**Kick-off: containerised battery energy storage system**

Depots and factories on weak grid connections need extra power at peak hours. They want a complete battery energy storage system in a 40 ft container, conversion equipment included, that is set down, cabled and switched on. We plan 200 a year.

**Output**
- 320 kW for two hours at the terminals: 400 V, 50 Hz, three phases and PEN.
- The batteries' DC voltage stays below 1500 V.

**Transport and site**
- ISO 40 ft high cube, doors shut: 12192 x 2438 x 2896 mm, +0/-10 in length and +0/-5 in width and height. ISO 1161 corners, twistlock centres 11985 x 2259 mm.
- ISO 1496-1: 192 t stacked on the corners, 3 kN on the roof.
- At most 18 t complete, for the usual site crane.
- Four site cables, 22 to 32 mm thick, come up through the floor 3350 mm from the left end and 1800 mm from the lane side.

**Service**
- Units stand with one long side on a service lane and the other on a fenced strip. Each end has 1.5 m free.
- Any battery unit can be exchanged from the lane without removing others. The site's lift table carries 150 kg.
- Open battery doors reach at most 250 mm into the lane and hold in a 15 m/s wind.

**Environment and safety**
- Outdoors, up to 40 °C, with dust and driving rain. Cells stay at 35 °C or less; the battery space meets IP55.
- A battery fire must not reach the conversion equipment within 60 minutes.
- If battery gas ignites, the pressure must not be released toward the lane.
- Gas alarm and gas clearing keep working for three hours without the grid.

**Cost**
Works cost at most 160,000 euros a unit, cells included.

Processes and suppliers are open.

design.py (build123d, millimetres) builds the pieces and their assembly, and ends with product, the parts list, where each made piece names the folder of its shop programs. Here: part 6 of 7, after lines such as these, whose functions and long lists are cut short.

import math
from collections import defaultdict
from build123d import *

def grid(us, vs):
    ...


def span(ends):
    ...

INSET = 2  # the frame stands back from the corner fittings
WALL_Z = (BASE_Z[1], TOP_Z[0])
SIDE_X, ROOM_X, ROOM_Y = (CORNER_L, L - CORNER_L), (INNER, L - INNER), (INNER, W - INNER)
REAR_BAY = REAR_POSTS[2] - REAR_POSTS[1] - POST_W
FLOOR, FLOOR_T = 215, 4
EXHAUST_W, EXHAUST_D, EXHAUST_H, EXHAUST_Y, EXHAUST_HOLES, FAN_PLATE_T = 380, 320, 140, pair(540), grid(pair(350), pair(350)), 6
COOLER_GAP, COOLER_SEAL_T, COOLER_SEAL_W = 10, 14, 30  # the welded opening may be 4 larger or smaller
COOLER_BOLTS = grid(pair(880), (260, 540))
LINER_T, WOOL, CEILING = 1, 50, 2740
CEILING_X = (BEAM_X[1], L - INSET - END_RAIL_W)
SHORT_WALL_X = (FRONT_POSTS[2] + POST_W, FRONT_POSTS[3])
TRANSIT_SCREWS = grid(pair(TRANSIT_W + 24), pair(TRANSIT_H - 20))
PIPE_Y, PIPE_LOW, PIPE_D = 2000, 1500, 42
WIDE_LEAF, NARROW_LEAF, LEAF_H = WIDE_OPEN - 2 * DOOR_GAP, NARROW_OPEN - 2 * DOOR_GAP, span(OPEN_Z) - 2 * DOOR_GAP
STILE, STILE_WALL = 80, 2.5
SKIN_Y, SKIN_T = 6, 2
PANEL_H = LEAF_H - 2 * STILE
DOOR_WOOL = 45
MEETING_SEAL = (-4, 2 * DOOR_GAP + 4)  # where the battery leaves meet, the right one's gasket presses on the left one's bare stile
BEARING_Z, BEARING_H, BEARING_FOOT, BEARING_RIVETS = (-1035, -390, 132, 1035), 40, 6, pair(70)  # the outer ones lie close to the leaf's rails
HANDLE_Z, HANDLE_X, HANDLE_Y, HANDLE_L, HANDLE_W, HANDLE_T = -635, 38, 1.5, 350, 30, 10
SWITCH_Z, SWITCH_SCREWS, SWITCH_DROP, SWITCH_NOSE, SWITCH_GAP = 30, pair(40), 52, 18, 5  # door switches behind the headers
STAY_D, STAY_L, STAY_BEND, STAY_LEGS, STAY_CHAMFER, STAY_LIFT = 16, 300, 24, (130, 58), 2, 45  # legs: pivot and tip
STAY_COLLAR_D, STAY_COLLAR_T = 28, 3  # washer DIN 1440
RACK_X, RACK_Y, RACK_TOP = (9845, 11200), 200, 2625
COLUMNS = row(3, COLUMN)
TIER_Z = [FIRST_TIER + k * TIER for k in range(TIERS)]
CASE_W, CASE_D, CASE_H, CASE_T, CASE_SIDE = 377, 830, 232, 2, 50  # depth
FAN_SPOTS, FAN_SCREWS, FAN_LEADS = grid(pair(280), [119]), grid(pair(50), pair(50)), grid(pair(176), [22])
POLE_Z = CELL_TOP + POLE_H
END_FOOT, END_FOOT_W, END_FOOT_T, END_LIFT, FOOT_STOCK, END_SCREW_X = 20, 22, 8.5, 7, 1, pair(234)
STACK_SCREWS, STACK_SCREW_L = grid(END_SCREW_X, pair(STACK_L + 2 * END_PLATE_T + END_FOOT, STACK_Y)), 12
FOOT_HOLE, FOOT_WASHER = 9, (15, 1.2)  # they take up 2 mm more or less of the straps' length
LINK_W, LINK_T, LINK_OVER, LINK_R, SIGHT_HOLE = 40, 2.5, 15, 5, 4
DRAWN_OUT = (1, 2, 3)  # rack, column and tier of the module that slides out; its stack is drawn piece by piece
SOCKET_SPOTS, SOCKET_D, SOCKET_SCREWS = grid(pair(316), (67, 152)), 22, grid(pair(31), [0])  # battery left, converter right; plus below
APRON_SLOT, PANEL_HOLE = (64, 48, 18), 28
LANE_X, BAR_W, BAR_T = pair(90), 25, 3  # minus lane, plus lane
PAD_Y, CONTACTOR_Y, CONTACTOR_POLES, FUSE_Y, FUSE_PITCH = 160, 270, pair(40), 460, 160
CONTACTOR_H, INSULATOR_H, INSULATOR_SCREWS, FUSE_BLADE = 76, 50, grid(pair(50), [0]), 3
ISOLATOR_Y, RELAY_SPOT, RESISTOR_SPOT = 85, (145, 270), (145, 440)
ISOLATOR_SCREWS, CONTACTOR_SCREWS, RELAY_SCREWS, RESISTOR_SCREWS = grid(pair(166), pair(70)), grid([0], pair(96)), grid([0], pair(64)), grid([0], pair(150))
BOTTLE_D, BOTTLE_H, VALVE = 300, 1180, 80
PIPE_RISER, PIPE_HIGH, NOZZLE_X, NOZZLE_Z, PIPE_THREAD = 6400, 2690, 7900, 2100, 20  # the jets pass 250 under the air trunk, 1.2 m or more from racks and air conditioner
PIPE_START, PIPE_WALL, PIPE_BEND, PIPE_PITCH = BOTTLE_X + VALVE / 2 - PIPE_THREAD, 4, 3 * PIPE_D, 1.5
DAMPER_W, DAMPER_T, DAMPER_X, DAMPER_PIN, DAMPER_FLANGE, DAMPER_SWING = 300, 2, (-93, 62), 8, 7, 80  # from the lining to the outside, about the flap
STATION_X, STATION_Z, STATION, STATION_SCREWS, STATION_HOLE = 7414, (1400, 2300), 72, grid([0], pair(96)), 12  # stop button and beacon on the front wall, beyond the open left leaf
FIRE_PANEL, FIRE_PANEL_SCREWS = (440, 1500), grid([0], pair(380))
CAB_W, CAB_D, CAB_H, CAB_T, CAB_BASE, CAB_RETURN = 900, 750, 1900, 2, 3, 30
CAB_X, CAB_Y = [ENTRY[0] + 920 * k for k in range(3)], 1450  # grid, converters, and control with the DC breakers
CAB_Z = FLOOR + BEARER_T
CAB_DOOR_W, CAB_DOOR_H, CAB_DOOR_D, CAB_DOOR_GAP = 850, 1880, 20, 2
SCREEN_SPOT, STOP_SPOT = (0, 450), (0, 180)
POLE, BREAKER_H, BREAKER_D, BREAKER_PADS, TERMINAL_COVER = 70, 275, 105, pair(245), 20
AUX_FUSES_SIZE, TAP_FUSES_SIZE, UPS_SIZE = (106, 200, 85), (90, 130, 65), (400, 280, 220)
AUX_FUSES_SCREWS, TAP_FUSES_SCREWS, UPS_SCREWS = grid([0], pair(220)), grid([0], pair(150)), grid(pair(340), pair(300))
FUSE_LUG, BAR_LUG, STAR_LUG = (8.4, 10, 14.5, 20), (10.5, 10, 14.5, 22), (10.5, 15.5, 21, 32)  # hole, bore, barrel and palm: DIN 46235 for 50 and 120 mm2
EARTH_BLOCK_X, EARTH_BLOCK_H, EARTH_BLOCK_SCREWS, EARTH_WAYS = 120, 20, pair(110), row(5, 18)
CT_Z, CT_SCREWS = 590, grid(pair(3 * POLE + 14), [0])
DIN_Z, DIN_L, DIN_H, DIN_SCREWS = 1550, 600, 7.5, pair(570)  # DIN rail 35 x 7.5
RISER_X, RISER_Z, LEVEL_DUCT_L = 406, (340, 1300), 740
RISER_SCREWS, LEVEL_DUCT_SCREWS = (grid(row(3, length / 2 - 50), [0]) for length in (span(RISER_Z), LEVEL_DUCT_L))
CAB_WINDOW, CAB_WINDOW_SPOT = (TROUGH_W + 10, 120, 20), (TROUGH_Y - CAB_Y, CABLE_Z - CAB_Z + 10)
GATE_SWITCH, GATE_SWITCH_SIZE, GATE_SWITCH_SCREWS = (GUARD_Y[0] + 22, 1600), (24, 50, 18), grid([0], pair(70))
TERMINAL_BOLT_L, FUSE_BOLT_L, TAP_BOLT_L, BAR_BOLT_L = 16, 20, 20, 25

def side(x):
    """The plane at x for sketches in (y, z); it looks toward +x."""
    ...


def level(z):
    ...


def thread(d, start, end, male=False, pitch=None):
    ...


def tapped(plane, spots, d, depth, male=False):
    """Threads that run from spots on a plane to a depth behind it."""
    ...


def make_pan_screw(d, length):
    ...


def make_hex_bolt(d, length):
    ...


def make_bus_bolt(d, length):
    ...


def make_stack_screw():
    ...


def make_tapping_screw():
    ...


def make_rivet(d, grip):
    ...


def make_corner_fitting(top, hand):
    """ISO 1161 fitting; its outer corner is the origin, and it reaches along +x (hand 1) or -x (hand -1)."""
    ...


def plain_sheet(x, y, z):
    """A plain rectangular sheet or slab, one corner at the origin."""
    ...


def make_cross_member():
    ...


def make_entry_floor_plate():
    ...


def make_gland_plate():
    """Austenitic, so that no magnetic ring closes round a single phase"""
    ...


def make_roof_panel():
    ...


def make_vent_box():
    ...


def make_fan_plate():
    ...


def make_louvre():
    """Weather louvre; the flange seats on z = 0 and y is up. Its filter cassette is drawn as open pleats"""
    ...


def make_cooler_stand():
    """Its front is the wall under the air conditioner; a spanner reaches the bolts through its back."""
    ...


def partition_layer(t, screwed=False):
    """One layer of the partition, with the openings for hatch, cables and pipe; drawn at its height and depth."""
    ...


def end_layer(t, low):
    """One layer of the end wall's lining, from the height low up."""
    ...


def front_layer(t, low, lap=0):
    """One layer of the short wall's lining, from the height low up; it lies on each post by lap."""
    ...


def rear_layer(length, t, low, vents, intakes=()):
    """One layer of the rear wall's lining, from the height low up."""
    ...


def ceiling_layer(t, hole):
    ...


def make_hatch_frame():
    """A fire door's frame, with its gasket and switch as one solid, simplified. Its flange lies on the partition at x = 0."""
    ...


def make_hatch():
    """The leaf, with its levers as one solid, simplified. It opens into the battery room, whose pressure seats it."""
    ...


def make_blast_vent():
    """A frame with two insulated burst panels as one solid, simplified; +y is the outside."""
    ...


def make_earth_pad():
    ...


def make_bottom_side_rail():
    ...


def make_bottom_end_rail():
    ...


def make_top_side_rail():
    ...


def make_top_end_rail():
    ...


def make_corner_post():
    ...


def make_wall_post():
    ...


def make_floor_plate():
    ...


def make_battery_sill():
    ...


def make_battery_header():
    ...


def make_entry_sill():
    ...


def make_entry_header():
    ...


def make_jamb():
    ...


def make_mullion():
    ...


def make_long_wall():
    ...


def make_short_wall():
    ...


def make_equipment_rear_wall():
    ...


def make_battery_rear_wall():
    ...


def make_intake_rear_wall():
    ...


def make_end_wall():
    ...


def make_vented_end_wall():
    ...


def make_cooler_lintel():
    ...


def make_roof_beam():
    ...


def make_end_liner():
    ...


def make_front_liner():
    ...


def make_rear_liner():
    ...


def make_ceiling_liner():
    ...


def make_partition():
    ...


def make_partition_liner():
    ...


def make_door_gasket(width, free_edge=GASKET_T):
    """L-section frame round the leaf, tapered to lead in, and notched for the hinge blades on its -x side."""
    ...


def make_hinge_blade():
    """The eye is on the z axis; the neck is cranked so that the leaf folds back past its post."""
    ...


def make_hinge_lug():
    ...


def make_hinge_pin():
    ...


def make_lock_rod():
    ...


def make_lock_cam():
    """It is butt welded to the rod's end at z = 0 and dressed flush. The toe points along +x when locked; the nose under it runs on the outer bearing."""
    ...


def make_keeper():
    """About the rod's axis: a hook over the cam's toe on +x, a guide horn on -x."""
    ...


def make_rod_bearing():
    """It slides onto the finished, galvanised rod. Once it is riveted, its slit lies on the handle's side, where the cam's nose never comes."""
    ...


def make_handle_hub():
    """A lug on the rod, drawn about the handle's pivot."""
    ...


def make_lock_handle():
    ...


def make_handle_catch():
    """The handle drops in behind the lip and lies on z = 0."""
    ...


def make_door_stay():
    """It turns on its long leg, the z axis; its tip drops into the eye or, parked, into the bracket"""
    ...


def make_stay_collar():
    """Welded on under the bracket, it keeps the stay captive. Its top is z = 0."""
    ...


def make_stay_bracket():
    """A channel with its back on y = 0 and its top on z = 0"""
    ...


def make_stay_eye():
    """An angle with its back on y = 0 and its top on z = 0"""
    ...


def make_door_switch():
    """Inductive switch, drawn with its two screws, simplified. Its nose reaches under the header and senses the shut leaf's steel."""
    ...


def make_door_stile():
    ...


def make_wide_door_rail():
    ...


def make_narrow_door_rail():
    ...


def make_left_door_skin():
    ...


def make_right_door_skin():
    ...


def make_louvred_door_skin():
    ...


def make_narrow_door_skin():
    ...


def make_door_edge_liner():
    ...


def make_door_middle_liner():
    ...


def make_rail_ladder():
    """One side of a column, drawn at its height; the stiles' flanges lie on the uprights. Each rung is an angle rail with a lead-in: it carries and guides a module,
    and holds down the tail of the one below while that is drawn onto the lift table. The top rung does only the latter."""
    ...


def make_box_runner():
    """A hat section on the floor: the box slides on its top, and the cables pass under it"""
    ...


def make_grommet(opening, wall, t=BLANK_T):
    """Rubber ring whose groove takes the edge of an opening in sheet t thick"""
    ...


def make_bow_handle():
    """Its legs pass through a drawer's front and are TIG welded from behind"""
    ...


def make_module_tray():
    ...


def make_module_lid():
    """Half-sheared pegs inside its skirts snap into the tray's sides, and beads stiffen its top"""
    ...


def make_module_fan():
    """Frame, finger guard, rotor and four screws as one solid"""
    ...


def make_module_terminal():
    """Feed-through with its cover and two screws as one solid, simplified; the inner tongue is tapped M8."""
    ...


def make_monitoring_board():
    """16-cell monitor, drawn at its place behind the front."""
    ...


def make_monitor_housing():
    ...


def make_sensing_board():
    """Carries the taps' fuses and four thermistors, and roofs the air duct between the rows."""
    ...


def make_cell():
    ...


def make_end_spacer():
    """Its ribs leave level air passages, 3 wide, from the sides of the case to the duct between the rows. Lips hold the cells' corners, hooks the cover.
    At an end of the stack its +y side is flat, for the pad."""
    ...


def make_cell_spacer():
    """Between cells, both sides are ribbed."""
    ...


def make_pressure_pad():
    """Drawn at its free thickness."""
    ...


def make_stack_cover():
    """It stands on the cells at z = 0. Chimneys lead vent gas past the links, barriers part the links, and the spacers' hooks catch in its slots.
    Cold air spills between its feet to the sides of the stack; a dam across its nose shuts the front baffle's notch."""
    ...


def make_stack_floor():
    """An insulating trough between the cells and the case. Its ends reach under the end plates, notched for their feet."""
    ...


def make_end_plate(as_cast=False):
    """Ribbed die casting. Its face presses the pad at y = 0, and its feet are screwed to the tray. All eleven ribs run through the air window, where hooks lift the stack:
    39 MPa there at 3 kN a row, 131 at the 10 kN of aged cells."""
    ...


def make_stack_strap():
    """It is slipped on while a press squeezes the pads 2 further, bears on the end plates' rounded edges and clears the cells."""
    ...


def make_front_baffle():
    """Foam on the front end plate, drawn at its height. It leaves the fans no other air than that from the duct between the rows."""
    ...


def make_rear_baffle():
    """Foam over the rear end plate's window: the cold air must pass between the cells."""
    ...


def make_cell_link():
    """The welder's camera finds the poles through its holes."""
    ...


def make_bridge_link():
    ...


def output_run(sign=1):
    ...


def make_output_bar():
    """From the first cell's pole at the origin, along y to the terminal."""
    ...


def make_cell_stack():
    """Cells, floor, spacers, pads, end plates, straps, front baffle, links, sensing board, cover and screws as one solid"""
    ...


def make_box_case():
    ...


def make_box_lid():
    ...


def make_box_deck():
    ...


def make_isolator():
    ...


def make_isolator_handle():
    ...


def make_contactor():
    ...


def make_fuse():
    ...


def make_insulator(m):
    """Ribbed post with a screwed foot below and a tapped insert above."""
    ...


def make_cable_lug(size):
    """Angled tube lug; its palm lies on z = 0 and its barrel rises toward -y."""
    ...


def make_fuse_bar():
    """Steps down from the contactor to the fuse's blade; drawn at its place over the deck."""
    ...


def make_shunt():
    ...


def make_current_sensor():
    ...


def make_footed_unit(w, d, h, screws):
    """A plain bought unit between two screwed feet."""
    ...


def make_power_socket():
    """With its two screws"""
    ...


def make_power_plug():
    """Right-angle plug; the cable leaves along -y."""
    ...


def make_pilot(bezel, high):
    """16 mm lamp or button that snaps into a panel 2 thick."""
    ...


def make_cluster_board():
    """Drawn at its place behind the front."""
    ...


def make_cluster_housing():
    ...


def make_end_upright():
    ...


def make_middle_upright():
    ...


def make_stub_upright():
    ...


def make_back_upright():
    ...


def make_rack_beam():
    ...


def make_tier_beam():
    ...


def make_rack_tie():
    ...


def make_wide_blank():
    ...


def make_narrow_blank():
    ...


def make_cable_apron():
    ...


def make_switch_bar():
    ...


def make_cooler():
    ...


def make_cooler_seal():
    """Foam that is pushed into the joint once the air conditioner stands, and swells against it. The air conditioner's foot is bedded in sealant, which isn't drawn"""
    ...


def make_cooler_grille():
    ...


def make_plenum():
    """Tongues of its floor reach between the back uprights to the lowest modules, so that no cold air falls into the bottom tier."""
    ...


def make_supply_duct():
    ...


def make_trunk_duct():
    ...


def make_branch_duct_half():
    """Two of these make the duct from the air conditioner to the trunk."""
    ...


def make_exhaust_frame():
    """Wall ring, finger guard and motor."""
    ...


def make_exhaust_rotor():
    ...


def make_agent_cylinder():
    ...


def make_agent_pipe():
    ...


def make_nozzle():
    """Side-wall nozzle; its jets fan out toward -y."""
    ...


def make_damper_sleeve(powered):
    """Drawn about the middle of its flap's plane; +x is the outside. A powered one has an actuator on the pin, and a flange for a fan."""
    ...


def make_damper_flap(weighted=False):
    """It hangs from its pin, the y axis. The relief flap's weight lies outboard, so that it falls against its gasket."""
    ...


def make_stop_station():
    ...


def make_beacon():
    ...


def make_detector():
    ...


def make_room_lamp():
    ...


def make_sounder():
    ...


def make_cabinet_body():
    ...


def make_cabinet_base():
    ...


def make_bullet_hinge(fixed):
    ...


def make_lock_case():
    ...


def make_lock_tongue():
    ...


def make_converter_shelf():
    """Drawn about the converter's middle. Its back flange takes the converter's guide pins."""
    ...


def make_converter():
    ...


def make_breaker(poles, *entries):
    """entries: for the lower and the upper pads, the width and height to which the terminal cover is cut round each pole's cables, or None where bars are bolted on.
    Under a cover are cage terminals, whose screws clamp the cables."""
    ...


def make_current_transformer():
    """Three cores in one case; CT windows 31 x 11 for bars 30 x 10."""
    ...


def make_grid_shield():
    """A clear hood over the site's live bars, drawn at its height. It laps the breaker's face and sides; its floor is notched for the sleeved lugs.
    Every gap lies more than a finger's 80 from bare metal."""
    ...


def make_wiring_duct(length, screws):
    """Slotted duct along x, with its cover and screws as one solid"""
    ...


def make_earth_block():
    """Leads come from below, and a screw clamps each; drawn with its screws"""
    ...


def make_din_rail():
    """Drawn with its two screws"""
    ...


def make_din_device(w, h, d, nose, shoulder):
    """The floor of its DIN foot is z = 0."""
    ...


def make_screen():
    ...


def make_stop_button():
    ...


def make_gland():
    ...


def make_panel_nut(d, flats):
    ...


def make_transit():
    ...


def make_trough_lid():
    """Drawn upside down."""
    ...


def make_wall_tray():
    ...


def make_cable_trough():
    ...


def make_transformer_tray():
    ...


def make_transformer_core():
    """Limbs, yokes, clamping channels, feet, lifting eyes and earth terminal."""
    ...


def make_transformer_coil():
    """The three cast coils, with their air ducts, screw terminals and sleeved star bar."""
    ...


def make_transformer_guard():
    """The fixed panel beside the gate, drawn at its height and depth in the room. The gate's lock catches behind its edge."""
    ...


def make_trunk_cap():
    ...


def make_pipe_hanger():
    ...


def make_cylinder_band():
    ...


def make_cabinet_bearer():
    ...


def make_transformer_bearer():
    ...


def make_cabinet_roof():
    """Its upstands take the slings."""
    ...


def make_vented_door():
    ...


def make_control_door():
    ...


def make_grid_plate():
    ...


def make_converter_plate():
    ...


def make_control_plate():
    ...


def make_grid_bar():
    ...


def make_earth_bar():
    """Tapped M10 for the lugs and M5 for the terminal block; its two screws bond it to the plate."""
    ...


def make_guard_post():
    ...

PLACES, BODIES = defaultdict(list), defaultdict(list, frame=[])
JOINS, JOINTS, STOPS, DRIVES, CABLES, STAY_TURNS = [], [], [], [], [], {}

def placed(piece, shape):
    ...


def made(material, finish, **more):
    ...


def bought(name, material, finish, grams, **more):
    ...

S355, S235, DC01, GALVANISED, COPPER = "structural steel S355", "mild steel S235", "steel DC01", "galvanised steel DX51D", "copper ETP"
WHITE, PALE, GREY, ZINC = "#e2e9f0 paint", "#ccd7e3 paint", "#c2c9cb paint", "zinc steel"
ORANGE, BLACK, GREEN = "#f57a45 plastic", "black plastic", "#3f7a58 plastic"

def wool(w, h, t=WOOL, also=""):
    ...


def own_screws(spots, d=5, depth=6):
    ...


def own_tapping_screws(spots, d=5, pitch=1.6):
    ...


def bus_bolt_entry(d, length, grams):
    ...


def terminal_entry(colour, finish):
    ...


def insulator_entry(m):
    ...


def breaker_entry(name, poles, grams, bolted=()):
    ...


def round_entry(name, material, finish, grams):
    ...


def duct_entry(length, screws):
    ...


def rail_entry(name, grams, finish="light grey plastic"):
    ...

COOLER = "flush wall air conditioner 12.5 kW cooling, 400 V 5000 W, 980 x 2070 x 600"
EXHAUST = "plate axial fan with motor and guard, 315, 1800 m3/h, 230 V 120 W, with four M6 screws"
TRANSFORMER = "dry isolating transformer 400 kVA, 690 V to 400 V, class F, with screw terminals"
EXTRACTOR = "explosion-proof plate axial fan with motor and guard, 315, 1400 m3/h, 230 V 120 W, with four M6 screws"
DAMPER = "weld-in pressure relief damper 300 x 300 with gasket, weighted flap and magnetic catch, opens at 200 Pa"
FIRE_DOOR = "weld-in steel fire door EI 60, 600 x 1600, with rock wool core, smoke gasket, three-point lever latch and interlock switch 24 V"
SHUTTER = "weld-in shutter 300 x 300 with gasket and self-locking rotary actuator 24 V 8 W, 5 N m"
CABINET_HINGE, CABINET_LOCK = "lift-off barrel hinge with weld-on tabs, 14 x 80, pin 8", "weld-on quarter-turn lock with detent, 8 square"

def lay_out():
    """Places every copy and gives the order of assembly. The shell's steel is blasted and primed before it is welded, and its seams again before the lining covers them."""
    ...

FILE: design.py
if __name__ == "__main__":
    order = lay_out()
    assembly = Compound(children=[
        *placed("Bottom left corner", make_corner_fitting(False, 1)),  # Bottom left corner
        *placed("Bottom right corner", make_corner_fitting(False, -1)),  # Bottom right corner
        *placed("Top left corner", make_corner_fitting(True, 1)),  # Top left corner
        *placed("Top right corner", make_corner_fitting(True, -1)),  # Top right corner
        *placed("Bottom side rail", make_bottom_side_rail()),  # Bottom side rail
        *placed("Bottom end rail", make_bottom_end_rail()),  # Bottom end rail
        *placed("Top side rail", make_top_side_rail()),  # Top side rail
        *placed("Top end rail", make_top_end_rail()),  # Top end rail
        *placed("Corner post", make_corner_post()),  # Corner post
        *placed("Wall post", make_wall_post()),  # Wall post
        *placed("Cross member", make_cross_member()),  # Cross member
        *placed("Floor plate", make_floor_plate()),  # Floor plate
        *placed("Entry floor plate", make_entry_floor_plate()),  # Entry floor plate
        *placed("Gland plate", make_gland_plate()),  # Gland plate
        *placed("Earth pad", make_earth_pad()),  # Earth pad
        *placed("Battery sill", make_battery_sill()),  # Battery sill
        *placed("Battery header", make_battery_header()),  # Battery header
        *placed("Entry sill", make_entry_sill()),  # Entry sill
        *placed("Entry header", make_entry_header()),  # Entry header
        *placed("Jamb", make_jamb()),  # Jamb
        *placed("Mullion", make_mullion()),  # Mullion
        *placed("Long wall", make_long_wall()),  # Long wall
        *placed("Short wall", make_short_wall()),  # Short wall
        *placed("Equipment rear wall", make_equipment_rear_wall()),  # Equipment rear wall
        *placed("Battery rear wall", make_battery_rear_wall()),  # Battery rear wall
        *placed("Intake rear wall", make_intake_rear_wall()),  # Intake rear wall
        *placed("End wall", make_end_wall()),  # End wall
        *placed("Vented end wall", make_vented_end_wall()),  # Vented end wall
        *placed("Vent box", make_vent_box()),  # Vent box
        *placed("Fan plate", make_fan_plate()),  # Fan plate
        *placed("Cooler stand", make_cooler_stand()),  # Cooler stand
        *placed("Cooler lintel", make_cooler_lintel()),  # Cooler lintel
        *placed("Roof beam", make_roof_beam()),  # Roof beam
        *placed("Roof panel", make_roof_panel()),  # Roof panel

        *placed("End liner", make_end_liner()),  # End liner
        *placed("End insulation", end_layer(WOOL, WALL_Z[0])),  # End insulation
        *placed("Front liner", make_front_liner()),  # Front liner
        *placed("Front insulation", front_layer(WOOL, WALL_Z[0])),  # Front insulation
        *placed("Rear liner", make_rear_liner()),  # Rear liner
        *placed("Rear insulation", rear_layer(REAR_BAY, WOOL, WALL_Z[0], [REAR_BAY / 2])),  # Rear insulation
        *placed("Intake insulation", rear_layer(REAR_BAY, WOOL, WALL_Z[0], [REAR_BAY / 2], [REAR_BAY / 2])),  # Intake insulation
        *placed("Ceiling liner", make_ceiling_liner()),  # Ceiling liner
        *placed("Ceiling insulation", ceiling_layer(WOOL, 8)),  # Ceiling insulation
        *placed("Partition", make_partition()),  # Partition
        *placed("Partition insulation", partition_layer(WOOL)),  # Partition insulation
        *placed("Partition liner", make_partition_liner()),  # Partition liner
        *placed("Hatch", make_hatch()),  # Hatch
        *placed("Hatch frame", make_hatch_frame()),  # Hatch frame
        *placed("Deflagration vent", make_blast_vent()),  # Deflagration vent
        *placed("Louvre", make_louvre()),  # Louvre
        *placed("Door stile", make_door_stile()),  # Door stile
        *placed("Wide door rail", make_wide_door_rail()),  # Wide door rail
        *placed("Narrow door rail", make_narrow_door_rail()),  # Narrow door rail
        *placed("Left door skin", make_left_door_skin()),  # Left door skin
        *placed("Right door skin", make_right_door_skin()),  # Right door skin
        *placed("Louvred door skin", make_louvred_door_skin()),  # Louvred door skin
        *placed("Narrow door skin", make_narrow_door_skin()),  # Narrow door skin
        *placed("Door edge liner", make_door_edge_liner()),  # Door edge liner
        *placed("Door middle liner", make_door_middle_liner()),  # Door middle liner
        *placed("Door insulation", plain_sheet(WIDE_LEAF - 2 * STILE, DOOR_WOOL, PANEL_H)),  # Door insulation
        *placed("Left door gasket", make_door_gasket(WIDE_LEAF, MEETING_SEAL[0])),  # Left door gasket
        *placed("Right door gasket", make_door_gasket(WIDE_LEAF, MEETING_SEAL[1])),  # Right door gasket
        *placed("Louvred door gasket", make_door_gasket(WIDE_LEAF)),  # Louvred door gasket
        *placed("Narrow door gasket", make_door_gasket(NARROW_LEAF)),  # Narrow door gasket
        *placed("Hinge blade", make_hinge_blade()),  # Hinge blade
        *placed("Hinge lug", make_hinge_lug()),  # Hinge lug
        *placed("Hinge pin", make_hinge_pin()),  # Hinge pin
        *placed("Lock rod", make_lock_rod()),  # Lock rod
        *placed("Lock cam", make_lock_cam()),  # Lock cam
        *placed("Keeper", make_keeper()),  # Keeper
        *placed("Rod bearing", make_rod_bearing()),  # Rod bearing
        *placed("Handle hub", make_handle_hub()),  # Handle hub
        *placed("Lock handle", make_lock_handle()),  # Lock handle
        *placed("Handle catch", make_handle_catch()),  # Handle catch
        *placed("Door stay", make_door_stay()),  # Door stay
        *placed("Stay collar", make_stay_collar()),  # Stay collar
        *placed("Stay bracket", make_stay_bracket()),  # Stay bracket
        *placed("Stay eye", make_stay_eye()),  # Stay eye
        *placed("Door switch", make_door_switch()),  # Door switch
        *placed("End upright", make_end_upright()),  # End upright
        *placed("Middle upright", make_middle_upright()),  # Middle upright
        *placed("Stub upright", make_stub_upright()),  # Stub upright
        *placed("Back upright", make_back_upright()),  # Back upright
        *placed("Rack beam", make_rack_beam()),  # Rack beam
        *placed("Tier beam", make_tier_beam()),  # Tier beam
        *placed("Rail ladder", make_rail_ladder()),  # Rail ladder
        *placed("Box runner", make_box_runner()),  # Box runner
        *placed("Rack tie", make_rack_tie()),  # Rack tie
        *placed("Wide blank", make_wide_blank()),  # Wide blank
        *placed("Narrow blank", make_narrow_blank()),  # Narrow blank
        *placed("Cable apron", make_cable_apron()),  # Cable apron
        *placed("Lead grommet", make_grommet(Circle(PANEL_HOLE / 2), 5.5)),  # Lead grommet
        *placed("Apron grommet", make_grommet(RectangleRounded(*APRON_SLOT), 3)),  # Apron grommet
        *placed("Module tray", make_module_tray()),  # Module tray
        *placed("Module lid", make_module_lid()),  # Module lid
        *placed("Module fan", make_module_fan()),  # Module fan
        *placed("Plus terminal", make_module_terminal()),  # Plus terminal
        *placed("Minus terminal", make_module_terminal()),  # Minus terminal
        *placed("Bow handle", make_bow_handle()),  # Bow handle
        *placed("Monitor housing", make_monitor_housing()),  # Monitor housing
        *placed("Monitoring board", make_monitoring_board()),  # Monitoring board
        *placed("Cell stack", make_cell_stack()),  # Cell stack
        *placed("Cell", make_cell()),  # Cell
        *placed("Cell spacer", make_cell_spacer()),  # Cell spacer
        *placed("End spacer", make_end_spacer()),  # End spacer
        *placed("Pressure pad", make_pressure_pad()),  # Pressure pad
        *placed("Stack floor", make_stack_floor()),  # Stack floor
        *placed("End plate", make_end_plate()),  # End plate
        *placed("Stack strap", make_stack_strap()),  # Stack strap
        *placed("Front baffle", make_front_baffle()),  # Front baffle
        *placed("Rear baffle", make_rear_baffle()),  # Rear baffle
        *placed("Cell link", make_cell_link()),  # Cell link
        *placed("Bridge link", make_bridge_link()),  # Bridge link
        *placed("Output bar", make_output_bar()),  # Output bar
        *placed("Sensing board", make_sensing_board()),  # Sensing board
        *placed("Stack cover", make_stack_cover()),  # Stack cover
        *placed("Box case", make_box_case()),  # Box case
        *placed("Box lid", make_box_lid()),  # Box lid
        *placed("Box deck", make_box_deck()),  # Box deck
        *placed("Plus socket", make_power_socket()),  # Plus socket
        *placed("Minus socket", make_power_socket()),  # Minus socket
        *placed("Plus plug", make_power_plug()),  # Plus plug
        *placed("Minus plug", make_power_plug()),  # Minus plug
        *placed("Reset button", make_pilot(24, 8)),  # Reset button
        *placed("Status lamp", make_pilot(19, 5)),  # Status lamp
        *placed("Cluster housing", make_cluster_housing()),  # Cluster housing
        *placed("Cluster board", make_cluster_board()),  # Cluster board
        *placed("Isolator", make_isolator()),  # Isolator
        *placed("Isolator handle", make_isolator_handle()),  # Isolator handle
        *placed("Contactor", make_contactor()),  # Contactor
        *placed("Fuse", make_fuse()),  # Fuse
        *placed("Small insulator", make_insulator(8)),  # Small insulator
        *placed("Fuse bar", make_fuse_bar()),  # Fuse bar
        *placed("Fuse lug", make_cable_lug(FUSE_LUG)),  # Fuse lug
        *placed("Switch bar", make_switch_bar()),  # Switch bar
        *placed("Shunt", make_shunt()),  # Shunt
        *placed("Current sensor", make_current_sensor()),  # Current sensor
        *placed("Precharge relay", make_footed_unit(40, 48, 46, RELAY_SCREWS)),  # Precharge relay
        *placed("Precharge resistor", make_footed_unit(40, 134, 22, RESISTOR_SCREWS)),  # Precharge resistor
        *placed("Air conditioner", make_cooler()),  # Air conditioner
        *placed("Cooler seal", make_cooler_seal()),  # Cooler seal
        *placed("Condenser grille", make_cooler_grille()),  # Condenser grille
        *placed("Plenum", make_plenum()),  # Plenum
        *placed("Supply duct", make_supply_duct()),  # Supply duct
        *placed("Trunk duct", make_trunk_duct()),  # Trunk duct
        *placed("Trunk cap", make_trunk_cap()),  # Trunk cap
        *placed("Branch duct half", make_branch_duct_half()),  # Branch duct half
        *placed("Exhaust fan motor", make_exhaust_frame()),  # Exhaust fan motor
        *placed("Exhaust fan rotor", make_exhaust_rotor()),  # Exhaust fan rotor
        *placed("Agent cylinder", make_agent_cylinder()),  # Agent cylinder
        *placed("Agent pipe", make_agent_pipe()),  # Agent pipe
        *placed("Nozzle", make_nozzle()),  # Nozzle
        *placed("Pipe hanger", make_pipe_hanger()),  # Pipe hanger
        *placed("Cylinder band", make_cylinder_band()),  # Cylinder band
        *placed("Smoke and heat detector", make_detector()),  # Smoke and heat detector
        *placed("Gas detector", make_detector()),  # Gas detector
        *placed("Fire panel", make_footed_unit(300, 360, 80, FIRE_PANEL_SCREWS)),  # Fire panel
        *placed("Sounder", make_sounder()),  # Sounder
        *placed("Beacon", make_beacon()),  # Beacon
        *placed("Stop station", make_stop_station()),  # Stop station
        *placed("Room lamp", make_room_lamp()),  # Room lamp
        *placed("Relief sleeve", make_damper_sleeve(False)),  # Relief sleeve
        *placed("Relief flap", make_damper_flap(weighted=True)),  # Relief flap
        *placed("Shutter sleeve", make_damper_sleeve(True)),  # Shutter sleeve
        *placed("Shutter flap", make_damper_flap()),  # Shutter flap
        *placed("Extraction fan motor", make_exhaust_frame()),  # Extraction fan motor
        *placed("Extraction fan rotor", make_exhaust_rotor()),  # Extraction fan rotor
        *placed("Cabinet bearer", make_cabinet_bearer()),  # Cabinet bearer
        *placed("Transformer bearer", make_transformer_bearer()),  # Transformer bearer
        *placed("Cabinet base", make_cabinet_base()),  # Cabinet base
        *placed("Cabinet body", make_cabinet_body()),  # Cabinet body
        *placed("Cabinet roof", make_cabinet_roof()),  # Cabinet roof
        *placed("Edge guard", make_grommet(RectangleRounded(*CAB_WINDOW), 3, CAB_T)),  # Edge guard
        *placed("Vented door", make_vented_door()),  # Vented door
        *placed("Control door", make_control_door()),  # Control door
        *placed("Cabinet hinge pin", make_bullet_hinge(True)),  # Cabinet hinge pin
        *placed("Cabinet hinge eye", make_bullet_hinge(False)),  # Cabinet hinge eye
        *placed("Cabinet lock case", make_lock_case()),  # Cabinet lock case
        *placed("Cabinet lock tongue", make_lock_tongue()),  # Cabinet lock tongue
        *placed("Grid plate", make_grid_plate()),  # Grid plate
        *placed("Converter plate", make_converter_plate()),  # Converter plate
        *placed("Control plate", make_control_plate()),  # Control plate
        *placed("Converter shelf", make_converter_shelf()),  # Converter shelf
        *placed("Converter", make_converter()),  # Converter
        *placed("Grid breaker", make_breaker(3, None, (28, 28))),  # Grid breaker
        *placed("Converter breaker", make_breaker(3, (21, 21), (17, 33))),  # Converter breaker
        *placed("Branch breaker", make_breaker(3, (17, 17), (17, 17))),  # Branch breaker
        *placed("Cluster breaker", make_breaker(2, (17, 17), (17, 23))),  # Cluster breaker
        *placed("Auxiliary fuse switch", make_footed_unit(*AUX_FUSES_SIZE, AUX_FUSES_SCREWS)),  # Auxiliary fuse switch
        *placed("Tap fuses", make_footed_unit(*TAP_FUSES_SIZE, TAP_FUSES_SCREWS)),  # Tap fuses
        *placed("Standby supply", make_footed_unit(*UPS_SIZE, UPS_SCREWS)),  # Standby supply
        *placed("Bar insulator", make_insulator(10)),  # Bar insulator
        *placed("Grid bar", make_grid_bar()),  # Grid bar
        *placed("Earth bar", make_earth_bar()),  # Earth bar
        *placed("Bar lug", make_cable_lug(BAR_LUG)),  # Bar lug
        *placed("Star lug", make_cable_lug(STAR_LUG)),  # Star lug
        *placed("Current transformer", make_current_transformer()),  # Current transformer
        *placed("Grid shield", make_grid_shield()),  # Grid shield
        *placed("Earth block", make_earth_block()),  # Earth block
        *placed("Upright wiring duct", make_wiring_duct(span(RISER_Z), RISER_SCREWS)),  # Upright wiring duct
        *placed("Level wiring duct", make_wiring_duct(LEVEL_DUCT_L, LEVEL_DUCT_SCREWS)),  # Level wiring duct
        *placed("DIN rail", make_din_rail()),  # DIN rail
        *placed("Energy meter", make_din_device(72, 100, 65, 45, 44)),  # Energy meter
        *placed("AC surge protector", make_din_device(72, 90, 66, 45, 44)),  # AC surge protector
        *placed("Auxiliary breakers", make_din_device(180, 90, 70, 45, 44)),  # Auxiliary breakers
        *placed("Fan contactors", make_din_device(72, 90, 66, 45, 44)),  # Fan contactors
        *placed("System controller", make_din_device(110, 100, 75, 70, 55)),  # System controller
        *placed("Safety relay", make_din_device(22.5, 100, 110, 70, 80)),  # Safety relay
        *placed("Guard relay", make_din_device(22.5, 100, 110, 70, 80)),  # Guard relay
        *placed("Fuse terminals", make_din_device(74, 72, 56, 36, 36)),  # Fuse terminals
        *placed("Power supply", make_din_device(85, 125, 128, 110, 115)),  # Power supply
        *placed("Insulation monitor", make_din_device(72, 90, 66, 45, 44)),  # Insulation monitor
        *placed("DC surge protector", make_din_device(54, 90, 66, 45, 44)),  # DC surge protector
        *placed("Touch panel", make_screen()),  # Touch panel
        *placed("Emergency stop", make_stop_button()),  # Emergency stop
        *placed("Stop button nut", make_panel_nut(22, 27)),  # Stop button nut
        *placed("Cable gland", make_gland()),  # Cable gland
        *placed("Gland nut", make_panel_nut(40, 50)),  # Gland nut
        *placed("Cable transit", make_transit()),  # Cable transit
        *placed("Cable trough", make_cable_trough()),  # Cable trough
        *placed("Trough lid", make_trough_lid()),  # Trough lid
        *placed("Wall tray", make_wall_tray()),  # Wall tray
        *placed("Transformer tray", make_transformer_tray()),  # Transformer tray
        *placed("Transformer core", make_transformer_core()),  # Transformer core
        *placed("Transformer coil", make_transformer_coil()),  # Transformer coil
        *placed("Guard post", make_guard_post()),  # Guard post
        *placed("Transformer guard", make_transformer_guard()),  # Transformer guard
        *placed("Gate switch", make_footed_unit(*GATE_SWITCH_SIZE, GATE_SWITCH_SCREWS)),  # Gate switch
        *placed("Panel screw", make_pan_screw(6, 10)),  # Panel screw
        *placed("Small screw", make_pan_screw(4, 8)),  # Small screw
        *placed("Mounting screw", make_pan_screw(5, 10)),  # Mounting screw
        *placed("Stack screw", make_stack_screw()),  # Stack screw
        *placed("Terminal bolt", make_bus_bolt(8, TERMINAL_BOLT_L)),  # Terminal bolt
        *placed("Bar bolt", make_bus_bolt(10, BAR_BOLT_L)),  # Bar bolt
        *placed("Fuse bolt", make_bus_bolt(8, FUSE_BOLT_L)),  # Fuse bolt
        *placed("Tap bolt", make_bus_bolt(10, TAP_BOLT_L)),  # Tap bolt
        *placed("Earth screw", make_pan_screw(5, 16)),  # Earth screw
        *placed("Anchor bolt", make_hex_bolt(12, 20)),  # Anchor bolt
        *placed("Tapping screw", make_tapping_screw()),  # Tapping screw
        *placed("Lock gear rivet", make_rivet(8, BEARING_FOOT + SKIN_T)),  # Lock gear rivet
        *placed("Handle rivet", make_rivet(8, 2 * HANDLE_T + 0.5)),  # Handle rivet
    ])

    pieces = {
        "Bottom left corner": bought("ISO 1161 corner fitting, bottom left", "cast steel", WHITE, 11500),
        "Bottom right corner": bought("ISO 1161 corner fitting, bottom right", "cast steel", WHITE, 11500),
        "Top left corner": bought("ISO 1161 corner fitting, top left", "cast steel", WHITE, 11500),
        "Top right corner": bought("ISO 1161 corner fitting, top right", "cast steel", WHITE, 11500),
        "Bottom side rail": made(S355, WHITE),
        "Bottom end rail": made(S355, WHITE),
        "Top side rail": made(S355, WHITE),
        "Top end rail": made(S355, WHITE),
        "Corner post": made(S355, WHITE),
        "Wall post": made(S355, WHITE),
        "Cross member": made(S235, WHITE),
        "Floor plate": made(S235, GREY),
        "Entry floor plate": made(S235, GREY),
        "Gland plate": made("stainless steel 304", "stainless steel"),
        "Earth pad": made("stainless steel 304", "stainless steel"),
        "Battery sill": made(S355, WHITE),
        "Battery header": made(S355, WHITE),
        "Entry sill": made(S355, WHITE),
        "Entry header": made(S355, WHITE),
        "Jamb": made(S355, WHITE),
        "Mullion": made(S355, WHITE),
        "Long wall": made(S235, WHITE),
        "Short wall": made(S235, WHITE),
        "Equipment rear wall": made(S235, WHITE),
        "Battery rear wall": made(S235, WHITE),
        "Intake rear wall": made(S235, WHITE),
        "End wall": made(S235, WHITE),
        "Vented end wall": made(S235, WHITE),
        "Vent box": made(S235, WHITE),
        "Fan plate": made(S235, WHITE),
        "Cooler stand": made(S235, WHITE),
        "Cooler lintel": made(S355, WHITE),
        "Roof beam": made(S355, WHITE),
        "Roof panel": made(S235, WHITE),
        "End liner": made(DC01, GREY),
        "End insulation": wool(span(ROOM_Y), span(WALL_Z)),
        "Front liner": made(DC01, GREY),
        "Front insulation": wool(span(SHORT_WALL_X), span(WALL_Z)),
        "Rear liner": made(DC01, GREY),
        "Rear insulation": wool(REAR_BAY, span(WALL_Z)),
        "Intake insulation": wool(REAR_BAY, span(WALL_Z), also=", with an opening for the inlet shutter"),
        "Ceiling liner": made(DC01, GREY),
        "Ceiling insulation": wool(span(CEILING_X), span(ROOM_Y)),
        "Partition": made(S235, GREY),
        "Partition insulation": wool(span(ROOM_Y), CEILING - FLOOR),
        "Partition liner": made(DC01, GREY),
        "Hatch": bought(FIRE_DOOR, DC01, GREY, 24000),
        "Hatch frame": bought(FIRE_DOOR, S235, GREY, 12000),
        "Deflagration vent": bought("weld-in deflagration vent 1950 x 1000 with two insulated burst panels, 0.05 bar", S235, WHITE, 62000),
        "Louvre": bought("weld-in steel weather louvre 1100 x 400 with drained water trap and pleated filter cassette", S235, WHITE, 12500),
        "Door stile": made(S355, PALE),
        "Wide door rail": made(S355, PALE),
        "Narrow door rail": made(S355, PALE),
        "Left door skin": made(S235, WHITE),
        "Right door skin": made(S235, WHITE),
        "Louvred door skin": made(S235, WHITE),
        "Narrow door skin": made(S235, WHITE),
        "Door edge liner": made(DC01, PALE),
        "Door middle liner": made(DC01, PALE),
        "Door insulation": wool(WIDE_LEAF - 2 * STILE, PANEL_H, DOOR_WOOL),
        "Left door gasket": bought("container door gasket, EPDM profile with vulcanised corners, 1430 x 2300, first leaf", "rubber EPDM", "black rubber", 3200),
        "Right door gasket": bought("container door gasket, EPDM profile with vulcanised corners, 1455 x 2300, second leaf", "rubber EPDM", "black rubber", 5200),
        "Louvred door gasket": bought("container door gasket, EPDM profile with vulcanised corners, 1440 x 2300", "rubber EPDM", "black rubber", 4200),
        "Narrow door gasket": bought("container door gasket, EPDM profile with vulcanised corners, 660 x 2300", "rubber EPDM", "black rubber", 3300),
        "Hinge blade": made("cast steel", WHITE),
        "Hinge lug": made(S235, WHITE),
        "Hinge pin": made("stainless steel 304", "stainless steel"),
        "Lock rod": made(S355, ZINC),
        "Lock cam": made("cast steel", ZINC),
        "Keeper": made("cast steel", WHITE),
        "Rod bearing": made("cast steel", ZINC),
        "Handle hub": made(S355, ZINC),
        "Lock handle": made(S355, ZINC),
        "Handle catch": made("stainless steel 304", "stainless steel"),
        "Door stay": made("stainless steel 304", "stainless steel"),
        "Stay collar": bought(f"pin washer DIN 1440, {STAY_D} x {STAY_COLLAR_D} x {STAY_COLLAR_T}, A2", "stainless steel 304", "stainless steel", 10),
        "Stay bracket": made(S235, WHITE),
        "Stay eye": made(S235, WHITE),
        "Door switch": bought("inductive door interlock switch 24 V, two safety outputs, range 8, with two M4 screws", "PBT-GF30", BLACK, 70, threads=tapped(level(0), [(x, 0) for x in SWITCH_SCREWS], 4, 6, male=True)),
        "End upright": made(S235, GREY),
        "Middle upright": made(S235, GREY),
        "Stub upright": made(S235, GREY),
        "Back upright": made(S235, GREY),
        "Rack beam": made(S235, GREY),
        "Tier beam": made(S235, GREY),
        "Rail ladder": made(S235, GREY),
        "Box runner": made(S235, GREY),
        "Rack tie": made(S235, GREY),
        "Wide blank": made(DC01, GREY),
        "Narrow blank": made(DC01, GREY),
        "Cable apron": made(DC01, GREY),
        "Lead grommet": bought("rubber grommet for a 28 hole in 1.5 sheet, bore 17", "rubber EPDM", "#c2c9cb rubber", 5),
        "Apron grommet": bought("oblong rubber grommet for a 64 x 48 hole in 1.5 sheet", "rubber EPDM", "black rubber", 7),
        "Module tray": made(DC01, GREY),
        "Module lid": made(DC01, GREY),
        "Module fan": bought("axial fan 60 x 60 x 25, 24 V 2 W, 38 m3/h, with four M4 screws", "PBT-GF30", BLACK, 70, threads=own_screws(FAN_SCREWS, 4, 5)),
        "Plus terminal": terminal_entry("orange", ORANGE),
        "Minus terminal": terminal_entry("black", BLACK),
        "Bow handle": made("stainless steel 304", "stainless steel"),
        "Monitor housing": made("PC-ABS V0", GREEN),
        "Monitoring board": made("FR4", "green plastic"),
        "Cell stack": bought("strapped stack of 16 prismatic lithium iron phosphate cells, 51.2 V 314 Ah, with links, thermistors, cover and screws", "aluminium", "blue plastic", 95000, threads=tapped(level(CASE_T + END_FOOT_T), STACK_SCREWS, 5, STACK_SCREW_L - FOOT_WASHER[1], male=True) + tapped(level(POLE_Z), [output_run(sign)[1] for sign in (-1, 1)], 8, 16 - LINK_T, male=True)),
        "Cell": bought("prismatic cell 3.2 V 314 Ah, 173.9 x 71.7 x 204.6", "aluminium", "blue plastic", 5360),
        "Cell spacer": made("PC-ABS V0", "light grey plastic"),
        "End spacer": made("PC-ABS V0", "light grey plastic"),
        "Pressure pad": made("foam", "black rubber"),
        "Stack floor": made("PC V0", BLACK),
        "End plate": made("aluminium A380", "aluminium"),
        "Stack strap": bought("endless hard-rolled steel band clamp 25 x 1 for cell stacks, sleeved for 1500 V", "stainless steel 304", BLACK, 430),
        "Front baffle": made("foam", "black rubber"),
        "Rear baffle": made("foam", "black rubber"),
        "Cell link": made("aluminium 1350", "aluminium"),
        "Bridge link": made("aluminium 1350", "aluminium"),
        "Output bar": made("aluminium 1350", "aluminium"),
        "Sensing board": made("FR4", "green plastic"),
        "Stack cover": made("PC-ABS V0", "light grey plastic"),
        "Box case": made(DC01, GREY),
        "Box lid": made(DC01, GREY),
        "Box deck": made(DC01, GREY),
        "Plus socket": bought("storage connector socket 8 mm, 1500 V 200 A, orange, with two M3 screws", "PA6-GF30 V0", ORANGE, 60, threads=own_screws(SOCKET_SCREWS, 3, 5)),
        "Minus socket": bought("storage connector socket 8 mm, 1500 V 200 A, black, with two M3 screws", "PA6-GF30 V0", BLACK, 60, threads=own_screws(SOCKET_SCREWS, 3, 5)),
        "Plus plug": bought("storage connector plug 8 mm, 1500 V 200 A, orange", "PA6-GF30 V0", ORANGE, 80),
        "Minus plug": bought("storage connector plug 8 mm, 1500 V 200 A, black", "PA6-GF30 V0", BLACK, 80),
        "Reset button": bought("snap-in push button 16 mm, 24 V", "PA6", "dark grey plastic", 12),
        "Status lamp": bought("snap-in LED pilot lamp 16 mm, 24 V 0.3 W", "PC", GREEN, 8),
        "Cluster housing": made("PC-ABS V0", GREEN),
        "Cluster board": made("FR4", "green plastic"),
        "Isolator": bought("DC switch-disconnector 2-pole 1500 V 250 A with pistol handle", "BMC", "dark grey plastic", 2200, threads=own_screws(ISOLATOR_SCREWS) + tapped(level(CONTACTOR_H), grid(LANE_X, [PAD_Y - ISOLATOR_Y]), 8, 16)),
        "Isolator handle": bought("DC switch-disconnector 2-pole 1500 V 250 A with pistol handle", "PA6-GF30", "#2a1a1e plastic", 160),
        "Contactor": bought("sealed DC contactor 1500 V 250 A, coil 24 V 6 W, with two M5 screws", "PBT-GF30 V0", BLACK, 600, threads=own_screws(CONTACTOR_SCREWS) + tapped(level(CONTACTOR_H), grid([0], CONTACTOR_POLES), 8, 16)),
        "Fuse": bought("square-body battery fuse 1500 V 250 A 50 kA, bolted blades", "steatite", "white plastic", 750),
        "Small insulator": insulator_entry(8),
        "Fuse bar": made(COPPER, "tin"),
        "Fuse lug": bought("tinned tube cable lug 50 mm2, M8, 45 degrees", COPPER, "tin", 40),
        "Switch bar": made(COPPER, "tin"),
        "Shunt": bought("current shunt 300 A 75 mV", "manganin copper alloy", "copper", 110),
        "Current sensor": bought("clip-on Hall current sensor 300 A, 5 V", "PBT-GF30 V0", "blue plastic", 60),
        "Precharge relay": bought("precharge relay 1500 V 20 A, coil 24 V 3 W, with two M5 screws", "PBT-GF30 V0", BLACK, 160, threads=own_screws(RELAY_SCREWS)),
        "Precharge resistor": bought("aluminium-housed precharge resistor 100 ohm, with two M5 screws", "aluminium", "aluminium", 260, threads=own_screws(RESISTOR_SCREWS)),
        "Air conditioner": bought(COOLER, GALVANISED, WHITE, 260000, threads=tapped(level(0), [(x, y - INSET) for x, y in COOLER_BOLTS], 12, -22)),
        "Cooler seal": bought(f"self-adhesive precompressed foam joint tape {COOLER_SEAL_W} x {COOLER_SEAL_T}", "foam", "light grey rubber", 290),
        "Condenser grille": bought(COOLER, GALVANISED, "#303b48 paint", 6000),
        "Plenum": made(DC01, GREY),
        "Supply duct": made(DC01, GREY),
        "Trunk duct": made(DC01, GREY),
        "Trunk cap": made(DC01, GREY),
        "Branch duct half": made(DC01, GREY),
        "Exhaust fan motor": bought(EXHAUST, GALVANISED, "dark grey paint", 4200, threads=own_screws(EXHAUST_HOLES, 6)),
        "Exhaust fan rotor": bought(EXHAUST, GALVANISED, "black paint", 1300),
        "Agent cylinder": bought("clean-agent cylinder 70 l, 25 bar, filled, with solenoid valve 24 V 12 W and union", "pressure vessel steel P355", "#c0281e paint", 95000, threads=[thread(PIPE_D, (VALVE / 2, 0, PIPE_LOW - FLOOR), (VALVE / 2 - PIPE_THREAD - 2, 0, PIPE_LOW - FLOOR), pitch=PIPE_PITCH)]),
        "Agent pipe": made(S235, "#c0281e paint"),
        "Nozzle": bought("180 degree side-wall discharge nozzle M42 x 1.5", "brass C360", "brass", 740, threads=[thread(PIPE_D, (0, 0, PIPE_THREAD), (0, 0, -2), pitch=PIPE_PITCH)]),
        "Pipe hanger": made(DC01, GREY),
        "Cylinder band": made(S235, ZINC),
        "Smoke and heat detector": round_entry("smoke and heat detector 24 V", "ABS V0", "white plastic", 180),
        "Gas detector": round_entry("hydrogen and carbon monoxide detector 24 V", "ABS V0", "light grey plastic", 200),
        "Sounder": round_entry("fire sounder with beacon 24 V 1 W", "ABS V0", "red plastic", 300),
        "Beacon": bought("outdoor fire and gas beacon with sounder 24 V 2 W, IP66, with two tapping screws", "PC V0", "red plastic", 260, threads=own_tapping_screws(STATION_SCREWS)),
        "Stop station": bought("outdoor emergency stop station, 40 mm head, 24 V, 2 NC, IP66, with two tapping screws", "PC V0", "red plastic", 220, threads=own_tapping_screws(STATION_SCREWS)),
        "Room lamp": round_entry("sealed LED bulkhead lamp 24 V 5 W", "PC V0", "white plastic", 350),
        "Fire panel": bought("extinguishing control panel 24 V 20 W, with two tapping screws", DC01, "#c0281e paint", 5500, threads=own_tapping_screws(FIRE_PANEL_SCREWS)),
        "Relief sleeve": bought(DAMPER, S235, WHITE, 3200),
        "Relief flap": bought(DAMPER, "stainless steel 304", "stainless steel", 2900),
        "Shutter sleeve": bought(SHUTTER, S235, WHITE, 7000, threads=tapped(side(DAMPER_X[0] - DAMPER_FLANGE), EXHAUST_HOLES, 6, -DAMPER_FLANGE)),
        "Shutter flap": bought(SHUTTER, S235, WHITE, 1400),
        "Extraction fan motor": bought(EXTRACTOR, GALVANISED, "dark grey paint", 5600, threads=own_screws(EXHAUST_HOLES, 6)),
        "Extraction fan rotor": bought(EXTRACTOR, "aluminium", "aluminium", 1300),
        "Cabinet bearer": made(S235, GREY),
        "Transformer bearer": made(S235, GREY),
        "Cabinet base": made(S235, GREY),
        "Cabinet body": made(DC01, GREY),
        "Cabinet roof": made(DC01, GREY),
        "Edge guard": bought("rubber edge guard for a 240 x 120 opening in 2 sheet", "rubber EPDM", "black rubber", 28),
        "Vented door": made(DC01, GREY),
        "Control door": made(DC01, GREY),
        "Cabinet hinge pin": bought(CABINET_HINGE, S235, GREY, 55),
        "Cabinet hinge eye": bought(CABINET_HINGE, S235, GREY, 40),
        "Cabinet lock case": bought(CABINET_LOCK, "stainless steel 304", "stainless steel", 55),
        "Cabinet lock tongue": bought(CABINET_LOCK, "stainless steel 304", "stainless steel", 55),
        "Grid plate": made(S235, GREY),
        "Converter plate": made(S235, GREY),
        "Control plate": made(S235, GREY),
        "Converter shelf": made(S235, GREY),
        "Converter": bought("bidirectional converter module 200 kW, 1000 to 1500 V DC, 690 V AC, air-cooled", GALVANISED, "dark grey paint", 95000),
        "Grid breaker": breaker_entry("moulded-case breaker 3-pole 400 V 800 A 50 kA, with undervoltage trip 24 V", 3, 9500, BREAKER_PADS[:1]),
        "Converter breaker": breaker_entry("moulded-case breaker 3-pole 690 V 400 A 25 kA, with undervoltage trip 24 V", 3, 8500),
        "Branch breaker": breaker_entry("moulded-case breaker 3-pole 690 V 200 A 25 kA, with padlock hasp", 3, 7000),
        "Cluster breaker": breaker_entry("moulded-case DC breaker 2-pole 1500 V 200 A 20 kA, with undervoltage trip 24 V", 2, 5200),
        "Auxiliary fuse switch": bought("NH00 fuse switch 3-pole 690 V with fuses gG 50 A 120 kA, finger-safe, with two M5 screws", "PA6-GF30 V0", "dark grey plastic", 1100, threads=own_screws(AUX_FUSES_SCREWS)),
        "Tap fuses": bought("fuse holder 4-pole 1500 V DC with fuses 10 x 85, 25 A 30 kA, finger-safe, with two M5 screws", "PA6-GF30 V0", "light grey plastic", 480, threads=own_screws(TAP_FUSES_SCREWS)),
        "Standby supply": bought("wall-mounted on-line UPS 230 V 1000 W with its own protected battery, 1 kWh, two fused outputs and four M5 screws", DC01, "dark grey paint", 19000, threads=own_screws(UPS_SCREWS)),
        "Bar insulator": insulator_entry(10),
        "Grid bar": made(COPPER, "tin"),
        "Earth bar": made(COPPER, "copper"),
        "Bar lug": bought("tinned tube cable lug 50 mm2, M10, 45 degrees", COPPER, "tin", 42),
        "Star lug": bought("tinned tube cable lug 120 mm2, M10, 45 degrees", COPPER, "tin", 115),
        "Current transformer": bought("three-phase current transformer block 600/5 A, windows at 70, with two M5 screws", "PA6-GF30 V0", BLACK, 1300, threads=own_screws(CT_SCREWS)),
        "Grid shield": made("PC", "clear"),
        "Earth block": bought("brass earth terminal block, 5 x 35 mm2, with two M5 screws", "brass C360", "brass", 300, threads=own_screws(grid(EARTH_BLOCK_SCREWS, [0]))),
        "Upright wiring duct": duct_entry(span(RISER_Z), RISER_SCREWS),
        "Level wiring duct": duct_entry(LEVEL_DUCT_L, LEVEL_DUCT_SCREWS),
        "DIN rail": bought("DIN rail 35 x 7.5, 600 long, with two M5 screws", GALVANISED, ZINC, 200, threads=own_screws(grid(DIN_SCREWS, [0]))),
        "Energy meter": rail_entry("energy meter 3-phase 400 V, for current transformers", 310),
        "AC surge protector": rail_entry("surge arrester 400 V, type 2, 3 + 1 poles, 40 kA", 285),
        "Auxiliary breakers": rail_entry("miniature circuit breakers 400 V on a comb: 3-pole 6 A, 3-pole 16 A, and 16 A and 6 A with neutral", 1200, "white plastic"),
        "Fan contactors": rail_entry("two installation contactors 230 V 25 A, coils 24 V 2 W", 440),
        "System controller": rail_entry("battery system controller 24 V 12 W, CAN and Modbus", 600, "dark grey plastic"),
        "Safety relay": rail_entry("two-channel stop and guard relay 24 V 2 W", 200, "yellow plastic"),
        "Guard relay": rail_entry("two-channel guard relay with automatic reset 24 V 2 W", 200, "yellow plastic"),
        "Fuse terminals": rail_entry("row of eight multi-level fuse terminals 24 V 6.3 A, with through and earth terminals", 280),
        "Power supply": rail_entry("switching power supply 230 V to 24 V 20 A 480 W, for DIN rail", 1040),
        "Insulation monitor": rail_entry("two-channel insulation monitor 1500 V DC, supply 24 V 4 W", 260),
        "DC surge protector": rail_entry("surge protector type 2 1500 V DC 40 kA", 240),
        "Touch panel": bought("touch panel 10.1 inch, cut-out 260 x 202, 24 V", "PC-ABS V0", "dark grey plastic", 1300),
        "Emergency stop": bought("mushroom emergency stop button M22, 40 mm head, 24 V, 2 NC", "PA6", "red plastic", 60, threads=[thread(22, (0, 0, 0), (0, 0, -16), True, 1.5)]),
        "Stop button nut": bought("fixing nut M22 x 1.5, nylon", "PA6", BLACK, 3, threads=[thread(22, (0, 0, 0), (0, 0, -8), pitch=1.5)]),
        "Cable gland": bought("cable gland M40 x 1.5, cable 22 to 32 mm, nylon, IP68", "PA6", "light grey plastic", 80, threads=[thread(40, (0, 0, 0), (0, 0, -15), True, 1.5)]),
        "Gland nut": bought("gland locknut M40 x 1.5, nylon", "PA6", "light grey plastic", 10, threads=[thread(40, (0, 0, 0), (0, 0, -8), pitch=1.5)]),

        "Cable transit": bought("fire-sealing cable transit for 9 cables, with four tapping screws", "PA6-GF30 V0", "blue plastic", 900, threads=own_tapping_screws(TRANSIT_SCREWS)),
        "Cable trough": made(DC01, GREY),
        "Trough lid": made(DC01, GREY),
        "Wall tray": made(DC01, GREY),
        "Transformer tray": made(DC01, GREY),
        "Transformer core": bought(TRANSFORMER, "electrical steel M270-35A", "dark grey paint", 850000),
        "Transformer coil": bought(TRANSFORMER, "cast epoxy", "#8e3324 plastic", 3 * 190000),
        "Guard post": made(S235, GREY),
        "Transformer guard": made(DC01, GREY),
        "Gate switch": bought("inductive gate interlock switch 24 V, two safety outputs, range 8, with two tapping screws", "PBT-GF30", BLACK, 60, threads=own_tapping_screws(GATE_SWITCH_SCREWS)),
        "Panel screw": bought("pan head earthing screw M6x10, serrated under its head", "steel", ZINC, 5, threads=own_screws([(0, 0)], 6, 10)),  # the teeth lock it and cut through the paint
        "Small screw": {"bought": "ISO7045 M4x8"},
        "Mounting screw": {"bought": "ISO7045 M5x10"},
        "Stack screw": bought("pan head screw M5x12 with captive large washer and locking patch", "steel", ZINC, 4, threads=own_screws([(0, 0)], 5, STACK_SCREW_L - FOOT_WASHER[1])),
        "Terminal bolt": bus_bolt_entry(8, TERMINAL_BOLT_L, 15),
        "Bar bolt": bus_bolt_entry(10, BAR_BOLT_L, 31),
        "Fuse bolt": bus_bolt_entry(8, FUSE_BOLT_L, 17),
        "Tap bolt": bus_bolt_entry(10, TAP_BOLT_L, 28),
        "Earth screw": {"bought": "ISO7045 M5x16"},
        "Anchor bolt": {"bought": "ISO4017 M12x20"},  # set with thread locker, like the fans' screws
        "Tapping screw": {"bought": "TAPPING 4.8x13"},
        "Lock gear rivet": {"bought": "RIVET 8x8"},
        "Handle rivet": {"bought": "RIVET 8x20.5"},
    }

    bay, entry = ("left battery door", "right battery door"), ("louvred door", "narrow door")
    bay_rods, entry_rods, screws = (1, 2, 3, 4), (5, 6, 7), (1, 2, 3, 4)
    tray, grip = (next(name for name in BODIES["battery module"] if name.startswith(piece)) for piece in ("Module tray", "Bow handle"))
    stop_at = [CAB_X[2] + STOP_SPOT[0], CAB_Y - CAB_DOOR_GAP - CAB_DOOR_D, CAB_Z + CAB_H / 2 + STOP_SPOT[1]]

    product = {
        "name": "Containerised battery energy storage system",
        "yearly": 200,
        "pieces": {name: piece if "bought" in piece else {"folder": name.lower().replace(" ", "_"), **piece} for name, piece in pieces.items()},
        "bodies": BODIES,
        "joins": JOINS,
        "joints": JOINTS,
        "stops": STOPS,
        "drives": DRIVES,
        "tools": [{"on": tray, "at": [RACK_X[DRAWN_OUT[0]] + COLUMNS[DRAWN_OUT[1]], RACK_Y, TIER_Z[DRAWN_OUT[2]]], "payload_kg": 0}],  # it carries only its own cells
        "carries": [
            {"on": [f"Top {hand} corner-{k}" for hand in ("left", "right") for k in (1, 2)], "newtons": 1883000},  # 192 t stacked on it, ISO 1496-1
            {"on": ["Roof panel-2"], "newtons": 3000},  # two people, ISO 1496-1
            {"on": ["Entry floor plate-1"], "newtons": 3000},
        ],
